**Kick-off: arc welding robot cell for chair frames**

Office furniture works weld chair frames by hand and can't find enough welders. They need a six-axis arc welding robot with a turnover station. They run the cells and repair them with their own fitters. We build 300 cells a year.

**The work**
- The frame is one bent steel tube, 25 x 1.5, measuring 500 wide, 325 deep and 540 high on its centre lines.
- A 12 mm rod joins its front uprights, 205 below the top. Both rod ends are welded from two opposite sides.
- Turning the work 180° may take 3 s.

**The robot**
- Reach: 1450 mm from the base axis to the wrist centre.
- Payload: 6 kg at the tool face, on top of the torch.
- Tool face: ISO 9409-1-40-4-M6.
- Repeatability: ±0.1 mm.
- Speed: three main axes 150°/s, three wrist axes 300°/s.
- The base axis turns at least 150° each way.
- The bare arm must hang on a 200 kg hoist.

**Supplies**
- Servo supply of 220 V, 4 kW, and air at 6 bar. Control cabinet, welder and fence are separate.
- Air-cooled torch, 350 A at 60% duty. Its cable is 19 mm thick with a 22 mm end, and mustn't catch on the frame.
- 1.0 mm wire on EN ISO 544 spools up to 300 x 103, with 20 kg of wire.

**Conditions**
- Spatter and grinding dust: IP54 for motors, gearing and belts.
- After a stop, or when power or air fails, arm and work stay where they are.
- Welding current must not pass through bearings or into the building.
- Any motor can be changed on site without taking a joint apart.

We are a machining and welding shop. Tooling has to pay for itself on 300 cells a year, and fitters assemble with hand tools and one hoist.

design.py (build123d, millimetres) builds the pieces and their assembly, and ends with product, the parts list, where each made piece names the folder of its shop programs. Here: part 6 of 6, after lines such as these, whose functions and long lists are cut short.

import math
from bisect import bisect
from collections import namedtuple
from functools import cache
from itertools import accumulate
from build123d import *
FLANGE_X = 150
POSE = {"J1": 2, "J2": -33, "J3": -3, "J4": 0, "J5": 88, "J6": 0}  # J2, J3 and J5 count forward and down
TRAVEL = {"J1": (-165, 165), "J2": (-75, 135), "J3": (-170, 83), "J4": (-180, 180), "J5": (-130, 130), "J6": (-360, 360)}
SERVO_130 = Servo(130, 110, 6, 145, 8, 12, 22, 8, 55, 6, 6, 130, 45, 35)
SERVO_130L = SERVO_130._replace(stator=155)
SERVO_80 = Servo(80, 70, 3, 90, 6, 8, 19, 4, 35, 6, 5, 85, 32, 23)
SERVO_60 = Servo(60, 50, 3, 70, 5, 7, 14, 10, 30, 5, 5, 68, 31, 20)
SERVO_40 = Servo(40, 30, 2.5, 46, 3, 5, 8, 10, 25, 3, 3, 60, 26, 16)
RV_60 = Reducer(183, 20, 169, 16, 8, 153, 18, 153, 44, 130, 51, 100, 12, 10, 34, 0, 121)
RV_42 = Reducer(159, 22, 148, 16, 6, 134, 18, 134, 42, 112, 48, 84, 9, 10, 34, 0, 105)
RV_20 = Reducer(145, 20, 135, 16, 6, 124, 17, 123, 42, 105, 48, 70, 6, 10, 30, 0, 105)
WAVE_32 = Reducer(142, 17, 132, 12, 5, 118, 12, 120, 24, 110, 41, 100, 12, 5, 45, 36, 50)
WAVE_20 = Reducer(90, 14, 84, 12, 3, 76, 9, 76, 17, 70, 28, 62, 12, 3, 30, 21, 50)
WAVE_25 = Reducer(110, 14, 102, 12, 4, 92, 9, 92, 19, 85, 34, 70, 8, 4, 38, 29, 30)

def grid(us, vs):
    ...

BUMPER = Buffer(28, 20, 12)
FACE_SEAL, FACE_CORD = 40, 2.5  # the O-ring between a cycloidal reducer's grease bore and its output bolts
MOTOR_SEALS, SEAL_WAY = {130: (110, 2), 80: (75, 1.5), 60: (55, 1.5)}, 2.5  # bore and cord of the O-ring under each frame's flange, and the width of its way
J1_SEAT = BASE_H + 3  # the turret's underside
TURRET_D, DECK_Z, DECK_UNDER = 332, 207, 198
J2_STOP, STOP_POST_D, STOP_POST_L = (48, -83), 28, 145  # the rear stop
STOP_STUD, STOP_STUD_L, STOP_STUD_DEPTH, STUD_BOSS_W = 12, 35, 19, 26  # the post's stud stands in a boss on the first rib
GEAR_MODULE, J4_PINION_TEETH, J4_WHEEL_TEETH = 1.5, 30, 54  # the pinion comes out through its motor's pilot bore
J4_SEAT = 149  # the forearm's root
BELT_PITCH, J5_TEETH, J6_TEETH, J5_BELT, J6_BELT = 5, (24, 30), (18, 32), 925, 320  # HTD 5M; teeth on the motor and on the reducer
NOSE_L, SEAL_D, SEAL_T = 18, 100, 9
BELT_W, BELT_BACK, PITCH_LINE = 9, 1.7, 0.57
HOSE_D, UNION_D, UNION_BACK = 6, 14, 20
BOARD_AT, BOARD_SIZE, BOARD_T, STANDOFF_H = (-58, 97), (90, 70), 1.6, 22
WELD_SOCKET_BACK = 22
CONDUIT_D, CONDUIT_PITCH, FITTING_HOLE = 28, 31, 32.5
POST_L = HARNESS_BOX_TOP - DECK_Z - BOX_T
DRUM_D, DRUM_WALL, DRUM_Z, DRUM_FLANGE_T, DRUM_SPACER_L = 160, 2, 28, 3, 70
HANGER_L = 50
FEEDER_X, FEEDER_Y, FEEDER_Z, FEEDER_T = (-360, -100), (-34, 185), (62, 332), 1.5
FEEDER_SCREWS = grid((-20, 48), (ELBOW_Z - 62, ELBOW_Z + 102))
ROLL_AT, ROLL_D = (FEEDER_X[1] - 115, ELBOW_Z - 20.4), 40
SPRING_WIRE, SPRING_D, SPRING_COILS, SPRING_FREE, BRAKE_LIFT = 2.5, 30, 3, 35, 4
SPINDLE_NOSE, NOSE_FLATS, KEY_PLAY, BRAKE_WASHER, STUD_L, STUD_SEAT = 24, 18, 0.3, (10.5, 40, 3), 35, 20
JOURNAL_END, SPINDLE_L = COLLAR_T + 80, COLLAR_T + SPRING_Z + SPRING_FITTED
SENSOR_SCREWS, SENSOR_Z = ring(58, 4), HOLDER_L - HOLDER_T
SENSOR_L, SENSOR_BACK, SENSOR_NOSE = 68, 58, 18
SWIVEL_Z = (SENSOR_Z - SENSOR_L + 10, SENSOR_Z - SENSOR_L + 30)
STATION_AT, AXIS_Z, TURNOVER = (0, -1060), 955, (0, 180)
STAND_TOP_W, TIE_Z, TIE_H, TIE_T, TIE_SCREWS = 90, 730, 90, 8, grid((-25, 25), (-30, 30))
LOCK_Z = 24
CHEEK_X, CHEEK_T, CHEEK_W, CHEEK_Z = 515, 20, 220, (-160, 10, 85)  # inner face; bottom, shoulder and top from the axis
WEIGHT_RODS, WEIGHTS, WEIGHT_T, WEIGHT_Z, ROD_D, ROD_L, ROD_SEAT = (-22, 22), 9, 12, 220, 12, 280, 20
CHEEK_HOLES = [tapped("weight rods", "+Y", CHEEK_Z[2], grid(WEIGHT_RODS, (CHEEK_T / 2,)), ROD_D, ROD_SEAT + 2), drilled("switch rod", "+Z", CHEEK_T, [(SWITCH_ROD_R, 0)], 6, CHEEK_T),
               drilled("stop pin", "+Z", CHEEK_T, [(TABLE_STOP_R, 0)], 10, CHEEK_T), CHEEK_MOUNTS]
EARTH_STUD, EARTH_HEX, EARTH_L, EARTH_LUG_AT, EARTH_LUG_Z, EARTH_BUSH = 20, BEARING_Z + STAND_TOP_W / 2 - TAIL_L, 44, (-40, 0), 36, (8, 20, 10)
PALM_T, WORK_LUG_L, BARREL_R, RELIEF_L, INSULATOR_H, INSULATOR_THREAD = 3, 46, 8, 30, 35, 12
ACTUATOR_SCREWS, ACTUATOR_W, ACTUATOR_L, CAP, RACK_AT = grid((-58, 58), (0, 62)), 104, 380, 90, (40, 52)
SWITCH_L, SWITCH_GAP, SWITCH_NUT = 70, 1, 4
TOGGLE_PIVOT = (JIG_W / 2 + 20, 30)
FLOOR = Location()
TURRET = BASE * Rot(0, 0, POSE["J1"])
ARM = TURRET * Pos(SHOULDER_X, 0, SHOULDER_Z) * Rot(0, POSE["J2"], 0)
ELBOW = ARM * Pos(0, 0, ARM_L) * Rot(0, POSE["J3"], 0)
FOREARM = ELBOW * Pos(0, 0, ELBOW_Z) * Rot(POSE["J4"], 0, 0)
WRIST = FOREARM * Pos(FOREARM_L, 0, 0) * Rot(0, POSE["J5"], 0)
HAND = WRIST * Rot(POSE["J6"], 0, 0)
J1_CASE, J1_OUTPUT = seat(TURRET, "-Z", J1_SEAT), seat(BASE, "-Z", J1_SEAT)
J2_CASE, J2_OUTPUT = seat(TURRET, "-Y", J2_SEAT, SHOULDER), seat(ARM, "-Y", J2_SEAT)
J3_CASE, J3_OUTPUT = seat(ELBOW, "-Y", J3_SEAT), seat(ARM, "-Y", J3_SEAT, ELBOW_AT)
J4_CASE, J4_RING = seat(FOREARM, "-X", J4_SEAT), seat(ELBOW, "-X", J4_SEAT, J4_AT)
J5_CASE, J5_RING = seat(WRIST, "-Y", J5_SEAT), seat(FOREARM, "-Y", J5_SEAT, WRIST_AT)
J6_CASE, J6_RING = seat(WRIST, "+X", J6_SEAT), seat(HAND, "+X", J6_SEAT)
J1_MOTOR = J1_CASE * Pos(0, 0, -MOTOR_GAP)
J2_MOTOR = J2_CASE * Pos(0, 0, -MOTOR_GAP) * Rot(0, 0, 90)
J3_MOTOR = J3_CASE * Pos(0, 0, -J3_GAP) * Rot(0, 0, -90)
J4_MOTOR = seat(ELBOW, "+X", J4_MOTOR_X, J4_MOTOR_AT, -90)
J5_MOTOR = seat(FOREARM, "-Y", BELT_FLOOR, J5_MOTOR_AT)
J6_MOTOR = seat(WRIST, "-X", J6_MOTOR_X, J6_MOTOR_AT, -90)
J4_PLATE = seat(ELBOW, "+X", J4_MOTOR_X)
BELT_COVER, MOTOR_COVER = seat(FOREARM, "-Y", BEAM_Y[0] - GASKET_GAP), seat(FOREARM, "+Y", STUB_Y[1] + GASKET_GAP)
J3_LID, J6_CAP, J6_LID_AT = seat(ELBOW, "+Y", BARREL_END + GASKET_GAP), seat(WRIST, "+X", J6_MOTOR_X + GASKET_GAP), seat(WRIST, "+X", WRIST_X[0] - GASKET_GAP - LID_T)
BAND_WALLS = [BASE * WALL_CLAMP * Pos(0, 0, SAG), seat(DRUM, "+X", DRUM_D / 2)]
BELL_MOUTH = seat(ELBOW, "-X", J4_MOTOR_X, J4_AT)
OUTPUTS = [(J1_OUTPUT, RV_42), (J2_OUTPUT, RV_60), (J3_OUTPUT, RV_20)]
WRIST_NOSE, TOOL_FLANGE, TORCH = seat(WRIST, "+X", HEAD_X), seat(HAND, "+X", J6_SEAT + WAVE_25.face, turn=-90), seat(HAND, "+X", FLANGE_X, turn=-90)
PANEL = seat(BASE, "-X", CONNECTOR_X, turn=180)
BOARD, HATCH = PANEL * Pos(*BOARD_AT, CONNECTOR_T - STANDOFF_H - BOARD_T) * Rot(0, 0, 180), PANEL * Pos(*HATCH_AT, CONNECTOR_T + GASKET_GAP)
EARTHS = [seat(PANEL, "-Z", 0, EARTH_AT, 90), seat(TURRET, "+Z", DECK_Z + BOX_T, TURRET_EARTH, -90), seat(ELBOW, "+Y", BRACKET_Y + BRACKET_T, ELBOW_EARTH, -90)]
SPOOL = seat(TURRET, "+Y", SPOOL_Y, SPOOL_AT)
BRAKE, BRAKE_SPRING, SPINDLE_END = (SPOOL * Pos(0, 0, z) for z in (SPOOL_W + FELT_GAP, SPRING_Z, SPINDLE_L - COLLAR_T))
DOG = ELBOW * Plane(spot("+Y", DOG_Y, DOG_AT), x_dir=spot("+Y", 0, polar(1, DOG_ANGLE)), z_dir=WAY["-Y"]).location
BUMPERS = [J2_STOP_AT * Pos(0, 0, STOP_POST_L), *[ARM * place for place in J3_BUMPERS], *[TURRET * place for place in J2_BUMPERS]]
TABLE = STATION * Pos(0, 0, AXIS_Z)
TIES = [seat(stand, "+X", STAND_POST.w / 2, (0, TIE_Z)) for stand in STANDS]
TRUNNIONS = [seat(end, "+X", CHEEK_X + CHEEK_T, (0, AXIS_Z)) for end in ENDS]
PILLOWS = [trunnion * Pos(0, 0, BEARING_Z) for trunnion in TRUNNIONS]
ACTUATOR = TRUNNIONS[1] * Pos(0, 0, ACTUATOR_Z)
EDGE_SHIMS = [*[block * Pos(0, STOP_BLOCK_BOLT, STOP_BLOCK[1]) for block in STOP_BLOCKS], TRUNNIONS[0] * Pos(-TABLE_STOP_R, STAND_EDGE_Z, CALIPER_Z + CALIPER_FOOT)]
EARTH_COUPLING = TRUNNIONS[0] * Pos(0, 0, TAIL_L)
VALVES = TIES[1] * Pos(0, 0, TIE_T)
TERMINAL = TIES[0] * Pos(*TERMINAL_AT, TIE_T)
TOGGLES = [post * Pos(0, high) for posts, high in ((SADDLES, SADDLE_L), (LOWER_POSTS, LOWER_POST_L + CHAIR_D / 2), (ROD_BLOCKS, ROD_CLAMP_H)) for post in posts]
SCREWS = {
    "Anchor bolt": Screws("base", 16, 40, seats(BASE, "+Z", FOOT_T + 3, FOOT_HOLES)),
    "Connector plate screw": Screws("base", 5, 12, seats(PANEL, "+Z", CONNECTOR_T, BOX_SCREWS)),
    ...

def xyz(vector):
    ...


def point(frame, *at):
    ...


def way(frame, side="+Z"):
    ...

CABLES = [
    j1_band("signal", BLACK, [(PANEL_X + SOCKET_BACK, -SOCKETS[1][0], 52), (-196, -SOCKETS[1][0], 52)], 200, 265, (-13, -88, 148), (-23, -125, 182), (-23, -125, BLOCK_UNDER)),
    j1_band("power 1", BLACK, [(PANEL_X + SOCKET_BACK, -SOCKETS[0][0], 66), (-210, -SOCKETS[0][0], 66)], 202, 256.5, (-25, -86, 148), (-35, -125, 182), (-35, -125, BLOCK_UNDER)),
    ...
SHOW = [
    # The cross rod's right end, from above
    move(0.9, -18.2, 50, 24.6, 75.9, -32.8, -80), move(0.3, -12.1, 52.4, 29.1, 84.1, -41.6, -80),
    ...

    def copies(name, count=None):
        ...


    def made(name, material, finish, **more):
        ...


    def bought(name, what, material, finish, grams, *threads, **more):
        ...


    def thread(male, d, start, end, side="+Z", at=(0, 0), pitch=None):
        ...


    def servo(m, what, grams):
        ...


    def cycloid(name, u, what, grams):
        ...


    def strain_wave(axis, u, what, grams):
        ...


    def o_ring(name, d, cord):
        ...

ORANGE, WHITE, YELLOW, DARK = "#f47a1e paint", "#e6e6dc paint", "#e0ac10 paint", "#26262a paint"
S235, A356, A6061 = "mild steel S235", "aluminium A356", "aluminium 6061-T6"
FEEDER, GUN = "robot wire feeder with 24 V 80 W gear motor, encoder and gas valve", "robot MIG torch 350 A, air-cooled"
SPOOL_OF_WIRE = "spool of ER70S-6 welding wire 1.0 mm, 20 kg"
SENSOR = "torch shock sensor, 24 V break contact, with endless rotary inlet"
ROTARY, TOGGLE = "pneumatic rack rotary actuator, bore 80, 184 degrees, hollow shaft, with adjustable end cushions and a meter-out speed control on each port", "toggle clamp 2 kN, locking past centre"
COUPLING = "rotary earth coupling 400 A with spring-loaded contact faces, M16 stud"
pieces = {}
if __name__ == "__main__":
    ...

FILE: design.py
    for group in [
        *[made(name, S235, WHITE) for name in ("Riser foot", "Riser column", "Riser gusset", "Riser top")],
        made("Base", "ductile iron", ORANGE), made("Turret", "ductile iron", ORANGE, threads=[thread(False, STOP_STUD, DECK_Z, DECK_Z - STOP_STUD_DEPTH, at=J2_STOP)]),
        *[made(name, A356, ORANGE) for name in ("Lower arm", "Elbow", "Forearm", "Belt cover", "Motor cover", "Wrist", "J6 head", "J6 motor cap")],
        *[made(name, A6061, ORANGE) for name in ("Wrist nose", "J4 motor plate")],
        *[made(name, A6061, "aluminium") for name in ("J4 sleeve", "J5 sleeve", "J5 pulley", "J5 motor pulley", "J6 pulley", "J6 motor pulley")],
        made("Brake disc", A6061, "black anodised aluminium"), made("Brake spring", "spring steel", "zinc steel"),
        made("Spindle", A6061, "aluminium", threads=[thread(False, 10, SPINDLE_L, SPINDLE_L - STUD_SEAT)]),
        *[made(name, S235, DARK) for name in ("Harness box", "Harness lid", "Feeder bracket", "Elbow hood")],
        *[made(name, S235, "zinc steel") for name in ("Connector plate", "Battery lid", "Band drum", "Drum flange", "J5 motor plate", "J6 nut plate", "Belt keeper", "J6 belt keeper", "Switch tip", "Spool post")],
        *[made(f"{axis} screw ring", "wear steel 450 HB", "blackened steel") for axis in ("J2", "J3", "J4", "J5")],
        made("J1 stop pin", "steel C45", "blackened steel"), made("J2 stop post", "steel C45", "blackened steel", threads=[thread(False, STOP_STUD, 0, STOP_STUD_DEPTH), thread(False, 8, STOP_POST_L, STOP_POST_L - 14)]),
        *[made(f"{name} gasket", "rubber NBR", "black rubber") for name in ("Connector", "Battery lid", "J3 lid", "Belt cover", "Motor cover", "J6 cap", "J6 lid")],
        *[made(name, "steel C45", "blackened steel") for name in ("J4 wheel", "J4 pinion")],
        made("Tool flange", "steel C45", "zinc steel"), *[made(name, "aluminium 5052-H32", "aluminium") for name in ("J3 lid", "Torch bracket")], made("J6 lid", "aluminium 5052-H32", ORANGE),
        *[made(name, "acetal (POM)", "white plastic") for name in ("J6 sleeve", "Bell mouth", "Glide ring", "Band clamp")], made("Battery board", "FR4", "green"),
        servo(SERVO_130, "AC servo motor 130 frame 220 V 1.5 kW 3000 rpm, keyed shaft with oil seal, 24 V brake, 23 bit absolute encoder, thermal protector", 8400),
        servo(SERVO_130L, "AC servo motor 130 frame 220 V 2 kW 3000 rpm, top speed 3600 rpm or more, keyed shaft with oil seal, 24 V brake, 23 bit absolute encoder, thermal protector", 9900),
        servo(SERVO_80, "AC servo motor 80 frame 220 V 750 W 3000 rpm, keyed shaft with oil seal, 24 V brake, 23 bit absolute encoder, thermal protector", 3100),
        servo(SERVO_60, "AC servo motor 60 frame 220 V 400 W 3000 rpm, top speed 5000 rpm or more, keyed shaft with oil seal, 24 V brake, 23 bit absolute encoder, thermal protector", 1500),
        servo(SERVO_40, "AC servo motor 40 frame 220 V 150 W 3000 rpm, keyed shaft with oil seal, 24 V brake, 23 bit absolute encoder, thermal protector", 750),
        {f"Motor {face} O-ring": {"bought": f"ORING {inner}x{cord}"} for face, (inner, cord) in MOTOR_SEALS.items()},
        o_ring("J4 seat", WAVE_32.ring, 1.5), {"Output O-ring": {"bought": f"ORING {FACE_SEAL}x{FACE_CORD}"}},
        cycloid("Reducer 60", RV_60, "cycloidal reducer RV-60N, 121:1", 8900),
        cycloid("Reducer 42", RV_42, "cycloidal reducer RV-42N, 105:1", 6500), cycloid("Reducer 20", RV_20, "cycloidal reducer RV-20E, 105:1", 4800),
        strain_wave("J4", WAVE_32, "hollow strain wave reducer size 32, 50:1", 3100), strain_wave("J5", WAVE_20, "hollow strain wave reducer size 20, 50:1", 1000),
        strain_wave("J6", WAVE_25, "hollow strain wave reducer size 25, 30:1, with non-contact input seals", 1440),
        bought("J5 belt", f"toothed belt HTD {J5_BELT}-5M-{BELT_W}", "rubber", "black rubber", 32), bought("J6 belt", f"toothed belt HTD {J6_BELT}-5M-{BELT_W}", "rubber", "black rubber", 12),
        bought("J4 seal", "radial shaft seal 35x47x7 NBR", "rubber NBR", "black rubber", 10), bought("Flange seal", f"radial shaft seal {WAVE_25.ring}x{SEAL_D}x{SEAL_T} NBR", "rubber NBR", "black rubber", 40),
        bought("J6 seal", "radial shaft seal 28x35x4 NBR", "rubber NBR", "black rubber", 3), bought("J1 felt", "self-adhesive felt sealing ring 317x329x4", "felt", "grey felt", 7),
        bought("Motor 60 end washer", "mudguard washer 5.3x20x1.5", "steel", "zinc steel", 3.4),
        bought("Motor plug", "M23 servo plug, keyed, 30 A", "brass", "nickel", 90, thread(True, 23, 0, -10, pitch=1)),
        bought("J6 power plug", "M12 power plug, keyed, 5 poles and earth, 630 V 8 A", "brass", "nickel", 20, thread(True, 12, 0, -7, pitch=1)),
        bought("J6 encoder plug", "M8 plug, keyed and shielded, 8 poles", "brass", "nickel", 9, thread(True, 8, 0, -7, pitch=1)),
        bought("J1 stop sleeve", "polyurethane tube spring 60x30x36, 92 Shore A", "TPU", "#d8c8a0 plastic", 92), {"J2 stop stud": {"bought": f"ROD M{STOP_STUD}x{STOP_STUD_L}"}},
        bought("Bumper", f"polyurethane buffer {BUMPER.d}x{BUMPER.high}, M8 stud", "TPU", "#d8c8a0 plastic", 25, thread(True, 8, 0, -BUMPER.stud)),
        bought("Grease nipple", "grease nipple DIN 71412 M8", "steel", "zinc steel", 6, thread(True, 8, 0, -6)),
        bought("Gland", "cable gland M16x1.5", "PA6", "black plastic", 7, thread(True, 16, 0, -9, pitch=1.5)),
        bought("Split gland", "split cable gland M25x1.5 for two leads with plugs", "PA6", "black plastic", 14, thread(True, 25, 0, -7, pitch=1.5)),
        bought("Heavy socket", "modular heavy connector 16B bulkhead socket, IP65, with 40 A, 16 A and signal inserts", "aluminium", "grey paint", 190),
        bought("Weld socket", "insulated welding cable panel socket 50-70, 400 A", "brass", "black plastic", 110, thread(True, 20, 0, -WELD_SOCKET_BACK, pitch=1.5)),
        bought("Weld socket nut", "lock nut M20x1.5", "PA6", "black plastic", 3, thread(False, 20, 0, 6, pitch=1.5)),
        bought("Earth lug", "crimp ring terminal M4, 2.5 mm2", "copper", "nickel", 1), bought("Gas inlet nut", "lock nut M14x1", "brass", "nickel", 9, thread(False, UNION_D, 0, 6, pitch=1)),
        bought("Earth washer", "serrated washer DIN 6798 A 4.3", "steel", "zinc steel", 0.2),
        bought("Hose fitting", "push-in bulkhead union for 6 mm hose, M14x1", "brass", "nickel", 30, thread(True, UNION_D, 0, 3 - UNION_BACK, pitch=1)),
        # The wire is live while welding, so spool, guide and conduit are of plastic; feeder and shock sensor are sold insulated from their mounting faces.
        bought("Wire guide", "insulating wire inlet with ceramic eye, M10", "PA6-GF30", "white plastic", 6, thread(True, 10, 0, -10)),
        bought("Lid spacer", f"hexagon spacer M5x{POST_L}", "steel", "zinc steel", 52, thread(True, 5, 0, -10), thread(False, 5, POST_L, POST_L - 12)),
        bought("Drum spacer", f"hexagon spacer M5x{DRUM_SPACER_L}", "steel", "zinc steel", 30, thread(True, 5, 0, -10), thread(False, 5, DRUM_SPACER_L, DRUM_SPACER_L - 12)),
        bought("Clamp spacer", f"hexagon spacer M4x{HANGER_L}", "steel", "zinc steel", 21, thread(True, 4, 0, -8), thread(False, 4, HANGER_L, HANGER_L - 12)),
        bought("Grommet", "slit push-in grommet for two 6 mm leads", "rubber", "black rubber", 2), bought("Lead clip", "twin P-clip, 2 x 6 mm", "PA6", "black plastic", 1),
        bought("Edge guard", "edge guard strip for 12 mm walls", "rubber EPDM", "black rubber", 8),
        bought("Plug block", "carrier with five keyed and sealed plug pairs, 250 V: 8 poles 30 A, 16 poles 13 A, 20 poles 5 A, 2 x 18 poles shielded", "PA6", "black plastic", 110),
        bought("Power distributor", "moulded distributor with four keyed M12 power plug pairs, 6 poles, 630 V 12 A", "PA6", "black plastic", 80),
        bought("Signal distributor", "moulded distributor with four keyed M8 encoder plug pairs and one M12 hybrid plug pair, 6 A", "PA6", "black plastic", 70),
        bought("Gland nut", "lock nut M16x1.5", "PA6", "black plastic", 2, thread(False, 16, 0, 6, pitch=1.5)),
        bought("Conduit fitting", "conduit fitting M32x1.5", "PA6", "black plastic", 20, thread(True, 32, 0, -13, pitch=1.5)),
        bought("Conduit clamp", f"half of a twin tube clamp, 2 x {CONDUIT_D} mm", "PP", "white plastic", 18),
        bought("Conduit nut", "lock nut M32x1.5", "PA6", "black plastic", 4, thread(False, 32, 0, 6, pitch=1.5)),
        bought("Feeder case", FEEDER, "aluminium", "black paint", 2600, *[thread(False, 8, FEEDER_X[1], FEEDER_X[1] - 14, "+X", at) for at in FEEDER_SCREWS]),
        bought("Feeder drive", FEEDER, "aluminium", "aluminium", 4100), bought("Feed roll", FEEDER, "steel", "steel", 170),
        bought("Brake washer", "large washer DIN 522 10.5x40x3", "steel", "zinc steel", 28), bought("Brake felt", "self-adhesive felt ring 52x80x6", "felt", "grey felt", 6), bought("Spool", SPOOL_OF_WIRE, "PS", "black plastic", 700),
        bought("Welding wire", SPOOL_OF_WIRE, "steel", "#7a4a44 paint", 20000),
        bought("Shock sensor", SENSOR, "aluminium", "aluminium", 520, *[thread(False, 4, SENSOR_Z, SENSOR_Z - 12, at=at) for at in SENSOR_SCREWS], thread(False, 30, SENSOR_Z + SENSOR_NOSE, SENSOR_Z, pitch=1.5)),
        bought("Torch swivel", SENSOR, "brass", "brass", 280, thread(False, 16, SENSOR_BACK, SENSOR_BACK + 16, pitch=1.5)),
        bought("Torch cable end", "crimped M16x1.5 end of the 350 A torch cable", "brass", "black plastic", 90, thread(True, 16, SENSOR_BACK, SENSOR_BACK + 14, pitch=1.5)),
        bought("Torch body", GUN, "brass", "black plastic", 480, thread(True, 30, SENSOR_Z + SENSOR_NOSE, SENSOR_Z + SENSOR_NOSE - 15, pitch=1.5)), bought("Torch nut", GUN, "brass", "nickel", 110),
        bought("Torch neck", GUN, "copper", "black plastic", 260), bought("Gas nozzle", GUN, "copper", "nickel", 95), bought("Contact tip", GUN, "copper", "copper", 17),
        {"Anchor washer": {"bought": "ISO7089 M16"}, "Brake stud": {"bought": f"ROD M10x{STUD_L}"}, "Brake nut": {"bought": "ISO7040 M10"}},
        bought("Pillow block washer", "heavy washer DIN 7349 13x30x6", "steel", "zinc steel", 27), {"Standoff": {"bought": f"STANDOFF M3x{STANDOFF_H}"}, "Dowel": {"bought": "ISO2338 6x12"}},
        bought("Diamond pin", "diamond locating pin, hardened and ground, head 8 g6 x 10, shank 6 p6 x 7", "steel", "steel", 4),
        bought("Diamond dowel", "diamond locating pin, hardened and ground, head 6 g6 x 7.5, shank 6 p6 x 7.5", "steel", "steel", 2.8),
        {name: {"bought": f"{s.standard} M{s.size}x{s.length}"} for name, s in SCREWS.items()},
        *[made(name, S235, WHITE) for name in ("Frame sole", "Frame leg", "Frame end", "Frame rail", "Stand pad")],
        *[made(name, S235, YELLOW) for name in ("Stand foot", "Stand post", "Stand rung", "Stand tie", "Stand top", "Actuator plate", "Ledge", "Angle foot", "Angle upright", "Angle gusset")],
        *[made(name, S235, "blackened steel") for name in ("Bed", "Bed rib", "Weight", "Upper post", "Saddle", "Lower post", "Rod block", "Copper rest", "Brake sector", "Stop block", "J3 stop dog")],
        made("Pillow block shim", "phenolic laminate", "#5a3a20 plastic"), bought("Pillow block bush", "insulating flanged bush for M12", "phenolic laminate", "#5a3a20 plastic", 3),
        made("Insulating shim", "phenolic laminate", "#5a3a20 plastic"), made("Switch rod", "phenolic laminate", "#5a3a20 plastic"), bought("Heavy washer", "heavy washer DIN 7349 8.4x21x4", "steel", "zinc steel", 9),
        bought("Stop block bush", "insulating flanged bush for M8, shank 10.5 x 21", "phenolic laminate", "#5a3a20 plastic", 2),
        bought("Caliper bush", "insulating flanged bush for M8, shank 10.5 x 11", "phenolic laminate", "#5a3a20 plastic", 1.5),
        made("Cheek", S235, YELLOW, threads=[thread(False, ROD_D, CHEEK_Z[2], CHEEK_Z[2] - ROD_SEAT, "+Y", at) for at in CHEEK_HOLES[0].points]),
        *[made(name, "steel C45", "blackened steel") for name in ("Tail trunnion", "Drive trunnion", "Table stop pin")], made("Copper block", "copper", "copper"),
        bought("Chair frame", "office chair frame of 25 x 1.5 tube, bent", "steel", "#8c8880 paint", 2280, prop=True),
        bought("Cross rod", "office chair cross rod 12 x 475", "steel", "#8c8880 paint", 420, prop=True),
        bought("Pillow block housing", "pillow block bearing UCP 208", "cast iron", "#3c4648 paint", 1350), bought("Pillow block insert", "pillow block bearing UCP 208", "steel", "steel", 550, thread(False, 6, 27, 20, "+Y", (0, LOCK_Z))),
        bought("Actuator case", ROTARY, "aluminium", "aluminium", 8500, *[thread(False, 8, 0, 16, at=at) for at in ACTUATOR_SCREWS]), bought("Actuator pinion", ROTARY, "steel", "steel", 2200),
        bought("Valve box", "control box with monitored 24 V dump and soft-start valve, spring-centred 5/3 air valve with pressure centre, spring-return 3/2 brake valve, a pressure switch for each side, and regulator",
               "steel", "#c4c4bc paint", 6200, *[thread(False, 8, 0, 10, at=at) for at in TIE_SCREWS]),
        bought("Brake caliper", "spring-applied, air-released brake caliper 2.2 kN, foot with 11 mm holes", "aluminium", "black paint", 900),
        bought("End switch", "weld-proof inductive proximity sensor M8x1, 24 V, 2 mm range", "brass", "nickel", 20, thread(True, 8, 0, -SWITCH_L, pitch=1)),
        bought("End switch nut", "lock nut M8x1", "PA6", "black plastic", 0.4, thread(False, 8, 0, SWITCH_NUT, pitch=1)), {"Stop nut": {"bought": "ISO4032 M10"}},
        bought("Torque bush", "rubber-metal bush 10x40x20", "rubber NR", "black rubber", 65), bought("Earth bush", "insulating rubber-metal bush 8x20x14", "rubber NR", "black rubber", 14),
        bought("Earth coupling rotor", COUPLING, "brass", "brass", 280, thread(True, 16, 0, -EARTH_STUD)),
        bought("Earth coupling housing", COUPLING, "brass", "brass", 720, thread(False, 8, EARTH_LUG_Z, EARTH_LUG_Z - 14, at=EARTH_LUG_AT)),
        bought("Work lug washer", "conical spring washer DIN 6796 8.4x18x2", "steel", "zinc steel", 3),
        bought("Toggle clamp base", TOGGLE, "steel", "zinc steel", 130), bought("Toggle clamp arm", TOGGLE, "steel", "#c0282c plastic", 150), bought("Key", "parallel key DIN 6885 A 10x8x50", "steel", "steel", 30),
        {"Weight rod": {"bought": f"ROD M{ROD_D}x{ROD_L}"}, "Weight nut": {"bought": f"ISO4032 M{ROD_D}"}},
        bought("Tube cap", "ribbed insert for 80 x 80 x 3 tube", "HDPE", "white plastic", 27), bought("Work lug", "tubular cable lug 70 mm2, M8, with bend relief sleeve", "copper", "nickel", 32),
        bought("Work terminal", "standoff insulator 35 mm, M8 both ends", "bakelite", "black plastic", 60, thread(False, 8, 0, INSULATOR_THREAD), thread(False, 8, INSULATOR_H, INSULATOR_H - INSULATOR_THREAD)),
    ]:
        pieces |= group

    def motor(face, k=1):
        return [f"Motor {face} {part}-{k}" for part in ("stator", "brake", "encoder")]

    def reducer(size):
        return [f"Reducer {size} {part}-1" for part in ("case", "output", "pinion")]

    def wave(axis):
        return [f"{axis} {part}-1" for part in ("flexspline", "circular spline", "wave generator")]

    def one(*names):
        return [f"{name}-1" for name in names]

    bodies = {
        "base": one("Riser foot", "Base", "Reducer 42 output"),
        "turret": [*one("Turret", "Harness box", "Plug block", "Spool post", "Spindle", "Brake spring", "Brake washer", "Brake stud", "Brake nut", "Wire guide"),
                   *one("Reducer 42 case", "Reducer 42 O-ring", "Reducer 60 case", "Reducer 60 O-ring"), *motor(130), *motor("130L"), *copies("Motor 130 O-ring", 2), *copies("Motor plug", 4), "Earth lug-2", "Earth washer-2",
                   *copies("Harness lid", 2), *copies("Lid spacer", 2), *copies("Gland", 4), *copies("Gland nut", 4), *copies("Conduit fitting", 2), *copies("Conduit nut", 2),
                   *one("J2 stop stud", "J2 stop post", "Bumper", "Edge guard", "Band drum", "Drum flange"), "Bumper-4", "Bumper-5", *copies("Drum spacer", 3), "Band clamp-2"],
        "lower arm": ["Lower arm-1", "Reducer 60 output-1", "Reducer 20 output-1", *copies("Bumper", 3)[1:], *copies("Grease nipple", 3)[1:], *copies("Conduit clamp", 4),
                      *one("J2 screw ring", "J3 screw ring"), *copies("Output O-ring", 3)[1:], *copies("Diamond dowel", 3)[1:]],
        "elbow": [*one("Elbow", "J3 stop dog", "J3 lid", "J3 lid gasket", "Reducer 20 case", "Reducer 20 O-ring", "Motor 80 O-ring", "Motor 60 O-ring", "J4 circular spline", "J4 motor plate", "J4 seal", "Feeder bracket", "Elbow hood", "Feeder case", "Feeder drive"),
                  *one("Split gland", "J4 screw ring", "J4 seat O-ring", "Bell mouth", "Power distributor", "Signal distributor"), *copies("Clamp spacer", 2), *copies("Lead clip", 4)[2:],
                  *motor(80), *motor(60), "Dowel-2", "Diamond dowel-4", "Earth lug-3", "Earth washer-3", *copies("Conduit fitting", 4)[2:], *copies("Conduit nut", 4)[2:]],
        "forearm": [*one("Forearm", "Belt cover", "Motor cover", "J4 flexspline", "J4 O-ring", "J4 sleeve", "J5 circular spline", "J5 motor plate", "J5 belt"),
                    *one("Belt cover gasket", "Motor cover gasket", "Grommet", "J5 screw ring"), *copies("Lead clip", 2), *motor(60, 2)],
        "wrist": [*one("Wrist", "J6 motor cap", "J6 lid", "Wrist nose", "Flange seal", "J5 flexspline", "J5 O-ring", "J5 sleeve", "J6 flexspline", "J6 O-ring", "J6 belt"),
                  *one("J6 cap gasket", "J6 lid gasket", "J6 nut plate", "J6 seal", "J6 head", "J6 power plug", "J6 encoder plug"), *motor(40), "Dowel-4", "Diamond dowel-5"],
        "flange": one("Tool flange", "J6 circular spline", "J6 sleeve", "Dowel", "Torch bracket", "Shock sensor", "Torch body", "Torch nut", "Torch neck", "Gas nozzle", "Contact tip"),
        "torch swivel": one("Torch swivel", "Torch cable end"),
        "J1 rotor": one("Motor 130 rotor", "Reducer 42 pinion"),
        "J2 rotor": one("Motor 130L rotor", "Reducer 60 pinion"),
        "J3 rotor": one("Motor 80 rotor", "Reducer 20 pinion"),
        "J4 input": one("J4 wave generator", "J4 wheel"),
        "J4 rotor": one("Motor 60 rotor", "J4 pinion", "Motor 60 end washer"),
        "J5 input": one("J5 wave generator", "J5 pulley"),
        "J5 rotor": ["Motor 60 rotor-2", "J5 motor pulley-1", "Belt keeper-1"],
        "J6 input": one("J6 wave generator", "J6 pulley"),
        "J6 rotor": one("Motor 40 rotor", "J6 motor pulley", "J6 belt keeper"),
        "spool": one("Spool", "Welding wire"),
        "brake disc": one("Brake disc", "Brake felt"),
        "feed roll": one("Feed roll"),
        "table": [*one("Bed", "Tail trunnion", "Drive trunnion", "Key", "Actuator pinion", "Earth coupling rotor", "Chair frame", "Cross rod", "Bed rib", "Brake sector", "Switch rod", "Switch tip", "Table stop pin"),
                  *copies("Weight", 2 * WEIGHTS), *copies("Weight rod", 4), *copies("Weight nut", 12), *copies("Toggle clamp base", len(TOGGLES)),
                  *[copy for name in ("Pillow block insert", "Cheek", "Ledge", "Upper post", "Lower post", "Rod block", "Angle foot", "Angle upright", "Angle gusset", "Copper block", "Copper rest", "Saddle") for copy in copies(name, 2)]],
        **{f"clamp {k}": [f"Toggle clamp arm-{k}"] for k in range(1, len(TOGGLES) + 1)},
    }
    for name, s in SCREWS.items():
        bodies[s.body] += copies(name)

    def hinge(name, parent, moves, frame, side, at=(0, 0, 0), **more):
        travel = {"range": [end - POSE[name] for end in TRAVEL[name]]} if name in TRAVEL else {}
        return {"name": name, "type": "hinge", "on": parent, "moves": moves, "at": xyz(point(frame, *at)), "axis": xyz(way(frame, side)), **travel, **more}

    def put(names, frame=FLOOR, side="+Z", travel=60):
        return {"put": [names] if isinstance(names, str) else names, "from": xyz(way(frame, side)), "travel": travel}

    def fasten(name, travel=None):
        s = SCREWS[name]
        ways = {}
        for copy, place in zip(copies(name), s.places):
            ways.setdefault(tuple(xyz(way(place))), []).append(copy)
        return [{"put": names, "from": list(side), "travel": travel or s.length + 8} for side, names in ways.items()]

    def group(name, first, *steps):
        return {"group": name, "steps": [{"put": [first] if isinstance(first, str) else first}, *steps]}

    def cycloid_drive(axis, size, face, seal, case):
        """A reducer from one side of its wall, and its motor from the other."""
        return [group(f"{axis} reducer", reducer(size), put(f"Reducer {size} O-ring-1", case, "-Z")), put(f"@{axis} reducer", case, travel=120), *fasten(f"{axis} case screw"),
                put(seal, case, "-Z", 200), put([*motor(face), f"Motor {face} rotor-1"], case, "-Z", 200), *fasten(f"{axis} motor screw"), *fasten(f"{axis} pinion screw")]

    def seal_and_dowel(k):
        """Into the seat of a cycloidal reducer's output."""
        return put([f"Output O-ring-{k}", f"Diamond dowel-{k}"], OUTPUTS[k - 1][0], "-Z", 40)

    def wave_unit(axis, case, *steps):
        return group(f"{axis} reducer", wave(axis), put(f"{axis} O-ring-1", case, "-Z"), *steps, *fasten(f"{axis} set screw"))

    def insulated(k, name, copy, bushes):
        """A stop block or the caliper goes onto its stand with its bushes in it, and its shim on their ends."""
        shim = EDGE_SHIMS[k - 1]
        return [group(name, copy, put(bushes, shim, "-Z", 30), put(f"Insulating shim-{k}", shim, travel=30)), put(f"@{name}", shim, "-Z"), put(copies("Heavy washer", 2 * k)[-2:], shim, "-Z", 30)]

    def earth(k, name):
        return [put(f"Earth lug-{k + 1}", EARTHS[k], travel=10), put(f"Earth washer-{k + 1}", EARTHS[k], travel=10), *fasten(f"{name} earth screw")]

    order = [
        {"put": ["Riser foot-1"]}, put("Riser column-1"), put(copies("Riser gusset", 4)), put("Riser top-1"), put(["Dowel-3", "Diamond pin-1"], travel=20),
        group("connectors", "Connector plate-1", put(copies("Standoff", 4), PANEL, travel=20), put("Battery board-1", BOARD, "-Z"), *fasten("Board screw"), put(copies("Heavy socket", 2), PANEL), *fasten("Socket screw"),
              *earth(0, "Base"), put("Weld socket-1", PANEL), put("Weld socket nut-1", PANEL, "-Z"), put("Hose fitting-1", PANEL), put("Gas inlet nut-1", PANEL, "-Z"),
              put("Battery lid gasket-1", PANEL), put("Battery lid-1", PANEL), *fasten("Battery lid screw")),
        group("J1 stop", "J1 stop pin-1", put("J1 stop sleeve-1", side="-Z", travel=70)),
        group("foot", "Base-1", put("@J1 stop"), put("J1 felt-1"), put("Grease nipple-1", side="-Z", travel=130), seal_and_dowel(1), put("Glide ring-1", travel=160), *fasten("Glide ring screw", 150),
              put("Connector gasket-1", PANEL), put("@connectors", PANEL), *fasten("Connector plate screw"), put("Band clamp-1", BAND_WALLS[0], travel=30), *fasten("Wall clamp screw")),
        # The band is clamped to the drum and coiled on it; it pulls out like a helix while its tail is clamped in the base, and settles as the two come together.
        group("drum", "Band drum-1", put("Drum flange-1"), put("Band clamp-2", BAND_WALLS[1]), *fasten("Drum clamp screw")),
        group("shoulder", "Turret-1", *cycloid_drive("J1", 42, 130, "Motor 130 O-ring-1", J1_CASE), *fasten("Turret grease plug"), *fasten("Turret plug"),
              put(copies("Drum spacer", 3), side="-Z"), put("@drum", side="-Z"), *fasten("Drum screw"), put("@foot", side="-Z", travel=180), *fasten("J1 output screw")),

        put("@shoulder"), put(copies("Anchor washer", 4), travel=20), *fasten("Anchor bolt"),
        *cycloid_drive("J2", 60, "130L", "Motor 130 O-ring-2", J2_CASE), put(copies("Motor plug", 2), J1_MOTOR, "-X", 20), put(copies("Motor plug", 4)[2:], J2_MOTOR, "-X", 20),
        put("J2 stop stud-1", travel=20), put("J2 stop post-1", travel=20),  # before the harness box, so that the tommy bar can swing
        group("box", "Harness box-1", put(copies("Gland", 4), TURRET, "-X", 20), put(copies("Gland nut", 4), TURRET, "+X", 20),
              put(copies("Conduit fitting", 2), TURRET, "+X", 30), put(copies("Conduit nut", 2), TURRET, "-X", 20)),
        put("@box", travel=150), *fasten("Harness box screw"), put("Edge guard-1", travel=150), {"put": ["Plug block-1"], "path": [xyz(way(TURRET) * 10), xyz(way(TURRET, "-Y") * 80)]}, *fasten("Turret block screw"), *earth(1, "Turret"),
        put(copies("Lid spacer", 2), travel=20), put(copies("Harness lid", 2), travel=140), *fasten("Harness lid screw"),
        group("arm", "Lower arm-1", *[put(f"Bumper-{k + 1}", BUMPERS[k], travel=BUMPER.stud + 3) for k in (1, 2)], put(copies("Grease nipple", 3)[1:], ARM, "-Y"), seal_and_dowel(2), seal_and_dowel(3)),
        put("Bumper-1", travel=20), put(["Bumper-4", "Bumper-5"], BUMPERS[3], travel=20), put("@arm", ARM, "-Y"), put("J2 screw ring-1", ARM, "-Y"), *fasten("J2 output screw"),
        group("housing", "Elbow-1", *cycloid_drive("J3", 20, 80, "Motor 80 O-ring-1", J3_CASE), put("Split gland-1", ELBOW, "-X", 20), put(["Dowel-2", "Diamond dowel-4"], ELBOW, "-X", 20),
              put("J3 lid gasket-1", J3_LID), put("J3 lid-1", J3_LID), *fasten("J3 lid screw"), *fasten("J3 grease plug"), *fasten("J4 grease plug"), put("J3 stop dog-1", DOG, travel=20), *fasten("Dog screw")),
        put("@housing", ELBOW, "+Y"), put("J3 screw ring-1", ARM, "-Y"), *fasten("J3 output screw"),
        wave_unit("J6", J6_CASE, put("J6 pulley-1", J6_CASE, "-Z")),
        wave_unit("J5", J5_CASE, put("J5 sleeve-1", J5_CASE, "-Z", 80), *fasten("J5 sleeve screw"), put("J5 pulley-1", J5_CASE)),
        wave_unit("J4", J4_CASE, put("J4 seat O-ring-1", J4_CASE), put("J4 sleeve-1", J4_CASE, "-Z", 120), *fasten("J4 sleeve screw"), put("J4 wheel-1", J4_CASE)),
        group("nose", "Wrist nose-1", put("Flange seal-1", WRIST_NOSE)),
        group("spindle", "Tool flange-1", put("J6 sleeve-1", TOOL_FLANGE, "-Z", 20), put("Dowel-1", TORCH, travel=20)),
        group("J6 drive", "J6 head-1", put("@J6 reducer", J6_CASE, travel=80), *fasten("J6 case screw"), put([*motor(40), "Motor 40 rotor-1"], J6_CASE), put("J6 nut plate-1", J6_MOTOR), *fasten("J6 motor screw", 120),
              put("J6 motor pulley-1", J6_MOTOR), put("J6 belt-1", J6_MOTOR), put("J6 belt keeper-1", J6_MOTOR), *fasten("J6 pulley screw")),
        group("hand", "Wrist-1", put("J6 seal-1", J6_CASE), put(["Dowel-4", "Diamond dowel-5"], J6_CASE, travel=20), put("@J6 drive", J6_CASE), {"put": one("J6 power plug", "J6 encoder plug"), "path": [xyz(way(J6_MOTOR) * 9), xyz(way(J6_MOTOR, "-X") * 50)]},
              put("J6 cap gasket-1", J6_CASE, travel=120), put("J6 motor cap-1", J6_CASE, travel=120), put("J6 lid gasket-1", J6_MOTOR), put("J6 lid-1", J6_MOTOR), *fasten("J6 cap screw"), *fasten("J6 lid screw"),
              put("@spindle", J6_CASE, travel=100), *fasten("Flange screw"), put("@nose", J6_CASE), *fasten("Nose screw"), *fasten("Head screw"),
              put("@J5 reducer", J5_CASE), *fasten("J5 case screw")),
        group("J5 motor", [*motor(60, 2), "Motor 60 rotor-2"], put("J5 motor plate-1", J5_MOTOR), *fasten("J5 motor screw"), put("J5 motor pulley-1", J5_MOTOR), put("Grommet-1", J5_MOTOR, travel=20)),
        group("upper arm", "Forearm-1", *fasten("Forearm plug"), put("@J4 reducer", J4_CASE), *fasten("J4 case screw"), put("@hand", FOREARM, "+Y"), put("J5 screw ring-1", J5_RING), *fasten("J5 ring screw"),
              put("@J5 motor", J5_MOTOR, travel=170), *fasten("J5 plate screw"),
              put(copies("Lead clip", 2), J5_MOTOR), *fasten("Lead clip screw"), put("J5 belt-1", J5_MOTOR, travel=30), put("Belt keeper-1", J5_MOTOR), *fasten("J5 pulley screw"),
              put("Belt cover gasket-1", BELT_COVER), put("Belt cover-1", BELT_COVER), *fasten("Belt cover screw"), put("Motor cover gasket-1", MOTOR_COVER), put("Motor cover-1", MOTOR_COVER), *fasten("Motor cover screw")),
        put("@upper arm", FOREARM, "+X", 120), put("J4 screw ring-1", J4_RING), *fasten("J4 ring screw"),
        # The J4 motor plate, the J4 sleeve's flange, the J6 head and the wrist nose lie metal to metal, on anaerobic flange sealant.
        group("J4 motor", "J4 motor plate-1", put("J4 seal-1", J4_PLATE), put("Bell mouth-1", BELL_MOUTH), *fasten("Bell mouth screw"), put("Motor 60 O-ring-1", J4_PLATE, "-Z"),
              put([*motor(60), "Motor 60 rotor-1"], J4_PLATE, "-Z"), *fasten("J4 motor screw"), put("J4 pinion-1", J4_MOTOR), put("Motor 60 end washer-1", J4_MOTOR), *fasten("J4 pinion screw")),
        put("@J4 motor", J4_PLATE, "-Z"), *fasten("J4 plate screw"),
        group("feeder", "Feeder bracket-1", put(one("Power distributor", "Signal distributor"), ELBOW, "+Y"), *fasten("Elbow block screw"), *earth(2, "Elbow"),
              put(copies("Clamp spacer", 2), ELBOW, "+Y", 20), put(copies("Lead clip", 4)[2:], ELBOW, "+Y", 20), *fasten("Elbow clip screw"),
              put(one("Feeder case", "Feeder drive", "Feed roll"), ELBOW, "-X"), *fasten("Feeder screw"), put(copies("Conduit fitting", 4)[2:], ELBOW, "-Y", 30),
              put(copies("Conduit nut", 4)[2:], ELBOW, "+Y", 20)),
        put("@feeder", ELBOW, "-X", 200), *fasten("Feeder bracket screw", 160), put("Elbow hood-1", ELBOW, travel=110), *fasten("Hood screw"),
        put(copies("Conduit clamp", 4)[::2], ARM, "-Y"), put(copies("Conduit clamp", 4)[1::2], ARM, "-Y"), *fasten("Clamp screw"),
        group("stand", "Spool post-1", put("Spindle-1", SPOOL), *fasten("Spindle screw"), put("Brake stud-1", SPOOL), put("Wire guide-1", travel=20)),
        put("@stand"), *fasten("Spool post screw"), put(one("Spool", "Welding wire"), SPOOL, travel=160),
        group("brake", "Brake disc-1", put("Brake felt-1", SPOOL, "-Z")), put("@brake", SPOOL), put("Brake spring-1", SPOOL), put("Brake washer-1", SPOOL), put("Brake nut-1", SPOOL),
        put("Torch bracket-1", TORCH), *fasten("Torch bracket screw"), {"put": one("Shock sensor", "Torch swivel"), "path": [xyz(way(TORCH) * -(SENSOR_NOSE + 2)), xyz(way(TORCH, "-Y") * 90)]}, *fasten("Shock sensor screw"),
        put(one("Torch body", "Torch nut", "Torch neck", "Gas nozzle", "Contact tip"), TORCH), put("Torch cable end-1", TORCH, "-Z", 200),
        group("frame", "Frame end-1", put(copies("Frame rail", 2), side="+X"), put("Frame end-2", side="+X"), put(copies("Frame leg", 4), side="-Z"), put(copies("Frame sole", 4), side="-Z"), put(copies("Stand pad", 2))),
        put("@frame"), put(copies("Tube cap", 2), side="-Y"), put(copies("Tube cap", 4)[2:], side="+Y"),
        put(copies("Stand foot", 2)), put(copies("Stand post", 4)), put(copies("Stand rung", 2), side="+X"), put(copies("Stand top", 2)), *[put(f"Stand tie-{k + 1}", tie) for k, tie in enumerate(TIES)], *fasten("Stand screw"),
        put(copies("Pillow block shim", 2)), *insulated(3, "caliper", "Brake caliper-1", copies("Caliper bush", 2)), *fasten("Caliper screw"),
        *insulated(1, "rear stop", "Stop block-1", copies("Stop block bush", 2)), *insulated(2, "front stop", "Stop block-2", copies("Stop block bush", 4)[2:]),
        *fasten("Stop block screw"), put(copies("Stop nut", 2), travel=20), *fasten("Stop screw"),
        put(copies("End switch", 2), side="-Z", travel=70), put(copies("End switch nut", 2), travel=50), put(copies("End switch nut", 4)[2:], side="-Z", travel=20),
        put("Valve box-1", VALVES), *fasten("Valve box screw", 150), put("Work terminal-1", TERMINAL), *fasten("Insulator screw", 150),
        group("turnover", "Bed-1", put("Bed rib-1", side="-Z"), *fasten("Bed rib screw"), put(copies("Ledge", 2), side="-Z"), *[put(f"Cheek-{k + 1}", end) for k, end in enumerate(TRUNNIONS)], *fasten("Bed screw"),
              put("Tail trunnion-1", TRUNNIONS[0]), put("Brake sector-1", TRUNNIONS[0], travel=140), *fasten("Tail trunnion screw"), put("Drive trunnion-1", TRUNNIONS[1]), *fasten("Drive trunnion screw"),
              put("Table stop pin-1", TRUNNIONS[1], travel=20), *fasten("Stop pin screw"),
              *[put([f"Pillow block housing-{k + 1}", f"Pillow block insert-{k + 1}"], end, travel=180) for k, end in enumerate(PILLOWS)], *fasten("Bearing set screw"),
              put(copies("Lower post", 2), side="-Z"), *fasten("Lower post screw"), put(copies("Upper post", 2) + copies("Rod block", 2)), *fasten("Upper post screw"), put(copies("Saddle", 2), side="+Y"), *fasten("Saddle screw"),
              put(copies("Angle foot", 2)), put(copies("Angle upright", 2)), put(copies("Angle gusset", 2)), *fasten("Angle screw"), put(copies("Copper rest", 2), side="-Y"), put(copies("Copper block", 2)), *fasten("Copper block screw")),
        put("@turnover", travel=150), put(copies("Pillow block bush", 4), travel=20), put(copies("Pillow block washer", 4), travel=20), *fasten("Pillow block screw"),         group("switch rod", "Switch rod-1", put("Switch tip-1", TRUNNIONS[1]), *fasten("Switch tip screw")), put("@switch rod"), *fasten("Switch rod screw"),
        group("torque arm", "Actuator plate-1", put("Torque bush-1", ACTUATOR), put(one("Actuator case", "Actuator pinion"), ACTUATOR), *fasten("Actuator screw")),
        put("Key-1", travel=20), put("@torque arm", ACTUATOR, travel=110), *fasten("Actuator end screw"), *fasten("Torque arm screw"),
        put(copies("Weight rod", 4), travel=40), put(copies("Weight nut", 4), travel=300), put(copies("Weight nut", 8)[4:], travel=160),
        *[put(copies("Weight", 2 * k + 2)[-2:], travel=140) for k in range(WEIGHTS)], put(copies("Weight nut", 12)[8:], travel=40),
        group("earth", one("Earth coupling rotor", "Earth coupling housing"), put("Earth bush-1", EARTH_COUPLING, travel=20)), put("@earth", EARTH_COUPLING), *fasten("Earth bush screw"),
        put(copies("Work lug", 2), TERMINAL), put(copies("Work lug washer", 2), TERMINAL, travel=20), *fasten("Work lug screw"),
        put("Chair frame-1", side="-Y", travel=420), put("Cross rod-1", side="-Y"),
        *[put([f"Toggle clamp base-{k + 1}", f"Toggle clamp arm-{k + 1}"], toggle, "+Y", 110) for k, toggle in enumerate(TOGGLES)], *fasten("Toggle clamp screw"),
    ]

    product = {
        "name": "Six-axis arc welding robot, 1450 mm reach, with turnover station",
        "yearly": 300,
        "pieces": pieces,
        "bodies": bodies,
        "joins": [
            ["Riser column-1", "Riser foot-1", "weld"], ["Riser column-1", "Riser top-1", "weld"], *[[gusset, other, "weld"] for gusset in copies("Riser gusset", 4) for other in one("Riser foot", "Riser column")],
            ["Drum flange-1", "Band drum-1", "weld"], *[[standoff, "Connector plate-1", "press"] for standoff in copies("Standoff", 4)],
            ["J4 seal-1", "J4 motor plate-1", "press"], ["J6 seal-1", "Wrist-1", "press"], ["Flange seal-1", "Wrist nose-1", "press"], ["J1 felt-1", "Base-1", "glue"], ["Brake felt-1", "Brake disc-1", "glue"],
            *[[f"Dowel-{k}", host, "press"] for k, host in enumerate(one("Tool flange", "Elbow", "Riser top", "Wrist"), 1)], ["Diamond pin-1", "Riser top-1", "press"],
            *[[f"Diamond dowel-{k}", host, "press"] for k, host in enumerate(one("Base", "Lower arm", "Lower arm", "Elbow", "Wrist"), 1)],
            ["J1 stop pin-1", "Base-1", "press"], ["Torque bush-1", "Actuator plate-1", "press"], ["Earth bush-1", "Earth coupling housing-1", "press"], ["Edge guard-1", "Harness box-1", "glue"], *[[f"Tube cap-{k}", f"Frame end-{2 - k % 2}", "press"] for k in (1, 2, 3, 4)],
            *[[f"Frame rail-{k}", f"Frame end-{end}", "weld"] for k, end in grid((1, 2), (1, 2))],
            *[[f"Frame leg-{k}", other, "weld"] for k in (1, 2, 3, 4) for other in (f"Frame sole-{k}", f"Frame end-{(k + 1) // 2}")],
            *[[f"Stand post-{k}", f"Stand {other}-{(k + 1) // 2}", "weld"] for k in (1, 2, 3, 4) for other in ("foot", "rung", "tie", "top")],
            *[[f"{a}-{k}", f"{b}-{k}", "weld"] for k in (1, 2) for a, b in (("Stand pad", "Frame end"), ("Ledge", "Cheek"), ("Angle upright", "Angle foot"), ("Angle gusset", "Angle foot"), ("Angle gusset", "Angle upright"))],
        ],
        "joints": [
            hinge("J1", "base", "turret", TURRET, "+Z", (0, 0, J1_SEAT)),
            hinge("J2", "turret", "lower arm", ARM, "+Y"),
            hinge("J3", "lower arm", "elbow", ELBOW, "+Y"),
            hinge("J4", "elbow", "forearm", FOREARM, "+X", (J4_SEAT, 0, 0)),
            hinge("J5", "forearm", "wrist", WRIST, "+Y"),
            hinge("J6", "wrist", "flange", HAND, "+X", (FLANGE_X, 0, 0)),
            hinge("J1 rotor", "turret", "J1 rotor", J1_MOTOR, "-Z"),
            hinge("J2 rotor", "turret", "J2 rotor", J2_MOTOR, "-Z"),
            hinge("J3 rotor", "elbow", "J3 rotor", J3_MOTOR, "-Z"),
            hinge("J4 input", "elbow", "J4 input", J4_RING, "-Z"),
            hinge("J4 rotor", "elbow", "J4 rotor", J4_MOTOR, "+Z"),
            hinge("J5 input", "forearm", "J5 input", J5_RING, "-Z"),
            hinge("J5 rotor", "forearm", "J5 rotor", J5_MOTOR, "-Z"),
            hinge("J6 input", "wrist", "J6 input", J6_CASE, "+Z"),
            hinge("J6 rotor", "wrist", "J6 rotor", J6_MOTOR, "-Z"),
            hinge("torch swivel", "flange", "torch swivel", TORCH, "+Z", (0, 0, SWIVEL_Z[0])),
            hinge("spool", "turret", "spool", SPOOL, "+Z", holds_by=["Brake felt-1", "Spool-1"]),
            {"name": "spool brake", "type": "slide", "on": "turret", "moves": "brake disc", "at": xyz(BRAKE.position), "axis": xyz(way(SPOOL)), "range": [0, BRAKE_LIFT]},
            hinge("wire feed", "elbow", "feed roll", ELBOW, "+Y", (ROLL_AT[0], 0, ROLL_AT[1])),
            hinge("turnover", "base", "table", TABLE, "+X", range=list(TURNOVER)),  # the heavy rear side goes over the top, so its weight lies on the stop at both ends
            *[hinge(f"clamp {k}", "table", f"clamp {k}", toggle, "-Z", (*TOGGLE_PIVOT, 0), range=[0, 70], holds_by=[f"Toggle clamp arm-{k}", f"Toggle clamp base-{k}"]) for k, toggle in enumerate(TOGGLES, 1)],
        ],
        "stops": [*[{"joint": "turnover", "at": end, "between": ["Table stop pin-1", screw]} for end, screw in zip(TURNOVER, copies("Stop screw"))],
                  {"joint": "spool brake", "at": 0, "between": one("Brake felt", "Spool")}, {"joint": "spool brake", "at": BRAKE_LIFT, "between": one("Brake disc", "Brake washer")}],
        "springs": [{"copy": "Brake spring-1", "from": ["brake disc", xyz(BRAKE_SPRING.position)], "to": ["turret", xyz(SPINDLE_END.position)]}],
        "couples": [
            {"follows": "J1 rotor", "drive": "J1", "ratio": -RV_42.ratio, "between": one("Reducer 42 pinion", "Reducer 42 output"), "unit": True},
            {"follows": "J2 rotor", "drive": "J2", "ratio": RV_60.ratio, "between": one("Reducer 60 pinion", "Reducer 60 output"), "unit": True},
            {"follows": "J3 rotor", "drive": "J3", "ratio": -RV_20.ratio, "between": one("Reducer 20 pinion", "Reducer 20 output"), "unit": True},
            {"follows": "J4 input", "drive": "J4", "ratio": -WAVE_32.ratio, "between": one("J4 wave generator", "J4 flexspline"), "unit": True},
            {"follows": "J4 rotor", "drive": "J4 input", "ratio": -J4_WHEEL_TEETH / J4_PINION_TEETH, "between": one("J4 pinion", "J4 wheel")},
            {"follows": "J5 input", "drive": "J5", "ratio": -WAVE_20.ratio, "between": one("J5 wave generator", "J5 flexspline"), "unit": True},
            {"follows": "J5 rotor", "drive": "J5 input", "between": one("J5 motor pulley", "J5 pulley"), "belt": "J5 belt-1"},
            {"follows": "J6 input", "drive": "J6", "ratio": WAVE_25.ratio + 1, "between": one("J6 wave generator", "J6 circular spline"), "unit": True},
            {"follows": "J6 rotor", "drive": "J6 input", "between": one("J6 motor pulley", "J6 pulley"), "belt": "J6 belt-1"},
        ],
        # Motor torque x ratio x 0.8, or what the reducer bears where that is less. At the inputs of J4, J5 and J6 the motors give 2.2, 1.5 and 0.82 N m,
        # of which the units' own drag takes 0.85, 0.36 and 0.3 N m first.
        "drives": [
            {"joint": "J1", "by": one("Motor 130 stator", "Motor 130 rotor"), "rated": 400, "peak": 1029, "speed": 175, "brake": True},
            {"joint": "J2", "by": one("Motor 130L stator", "Motor 130L rotor"), "rated": 600, "peak": 1500, "speed": 175, "brake": True},
            {"joint": "J3", "by": one("Motor 80 stator", "Motor 80 rotor"), "rated": 167, "peak": 412, "speed": 185, "brake": True},
            {"joint": "J4", "by": one("Motor 60 stator", "Motor 60 rotor"), "rated": 54, "peak": 200, "speed": 330, "brake": True},
            {"joint": "J5", "by": ["Motor 60 stator-2", "Motor 60 rotor-2"], "rated": 25, "peak": 56, "speed": 360, "brake": True},
            {"joint": "J6", "by": one("Motor 40 stator", "Motor 40 rotor"), "rated": 12, "peak": 50, "speed": 600, "brake": True},
            {"joint": "wire feed", "by": one("Feeder drive", "Feed roll"), "rated": 3.5, "peak": 7, "speed": 1000},
            {"joint": "turnover", "by": one("Actuator case", "Actuator pinion"), "rated": 90, "peak": 90, "speed": 90, "brake": True},  # at 6 bar; the caliper holds 115 N m
        ],
        "tools": [{"on": "Tool flange-1", "at": xyz(TORCH.position), "payload_kg": 6}],
        # The cabinet (4 kVA; six servo amplifiers, safety relay, stop buttons), the welder and the guard fence stand apart; their cables end at the connector plate and the valve box.
        # Motor rails, 3 x 220 V from the amplifiers: J1 7.5 A (22 A peak) and J2 10 A (28 A), both 1.5 mm2, J3 4 A (12 A, 0.75 mm2), J4 and J5 2.6 A (8 A, 0.5 mm2), J6 1.5 A (4.5 A, 0.3 mm2), each with its earth core.
        # The earth pin of heavy socket 1 is bonded to the connector plate, and so to the base. Turret and elbow have their own earth studs;
        # forearm and wrist are earthed by the cores of the J5 and J6 motors, whose frames lie on bare faces. The cabinet fuses every rail.
        # Brake rail, 24 V 3 A from the cabinet's brake outputs, runs with the motor cores: heavy socket 1, the J1 band's two power lines, plug block; J1 and J2 from there,
        # J3 to J6 by the arm's power trunk and the power distributor, each on its own plug and lead. J5 and J6 pass the J4 sleeve in torsion cable, and J6 the J5 sleeve.
        # Encoder rail, 5 V 1 A from the amplifiers, with a data pair for each axis, shielded and apart: heavy socket 2, the band's signal line, plug block, the arm's signal trunk, signal distributor,
        # and a plug and lead for each encoder. The battery board keeps the turns counted at 3.6 V, 0.3 mA, and its cells are changed through the hatch with the cabinet on;
        # a gauge key in each axis's zero notches sets them anew.
        # Feeder rail, 24 V 5 A from the welder, for its motor, encoder and gas valve: signal trunks, signal distributor, feeder plug. The shock sensor's break contact comes back by the swivel, the torch cable and that plug.
        # Welding current, 350 A at 31 V and 60% duty: weld socket, two 35 mm2 cables for 105 C in the J1 band and the second conduit, feeder stud, torch cable, swivel, contact tip.
        # It returns by copper blocks, angles and posts, bed, ledge, cheek, tail trunnion, rotary earth coupling and the work lead, which lies still, to the work terminal, where the welder's cable is bolted on.
        # Every joint face on that way is masked, and bolted bare with contact grease; pillow blocks, stop blocks, caliper, actuator and earth coupling are insulated from the stands.
        # Station rail, 24 V 1 A through the safety relay, works the dump, direction and brake valves in the valve box; hoses take air at 6 bar to the actuator and the caliper.
        # The direction valve's centre feeds both ends of the actuator, and a swing exhausts one of them through its speed control, so the table always runs against a full chamber.
        # The two end switches and the two pressure switches go to the cabinet's inputs: the robot enters only with the table pressed on a stop and its brake set.
        # Either stop button or the shock sensor opens the safety relay's two channels: the contactors cut the motor rails, the brakes fall in and the arc goes out;
        # the station rail goes dead, the air is dumped, and the caliper stops and holds the table. At the restart the soft-start valve fills both ends through the valve's centre,
        # and the caliper, which only air opens, stays shut until both pressure switches show 5 bar.
        "cables": CABLES,
        "order": order,
        "show": SHOW,
        "stands": False,
        # Their floor anchors belong to the building.
        "mounted": ["Riser foot-1", *copies("Frame sole", 4)],
        # IP54 holds for motors, plugs, gearing and belts; the harness box, the hood and the forearm's root only shield what is sealed itself
        "spec": {"grams": 465000, "volts": 220, "watts": 4000, "ip": 54, "mates": [["Tool flange-1", "PCD 40"]]},
    }
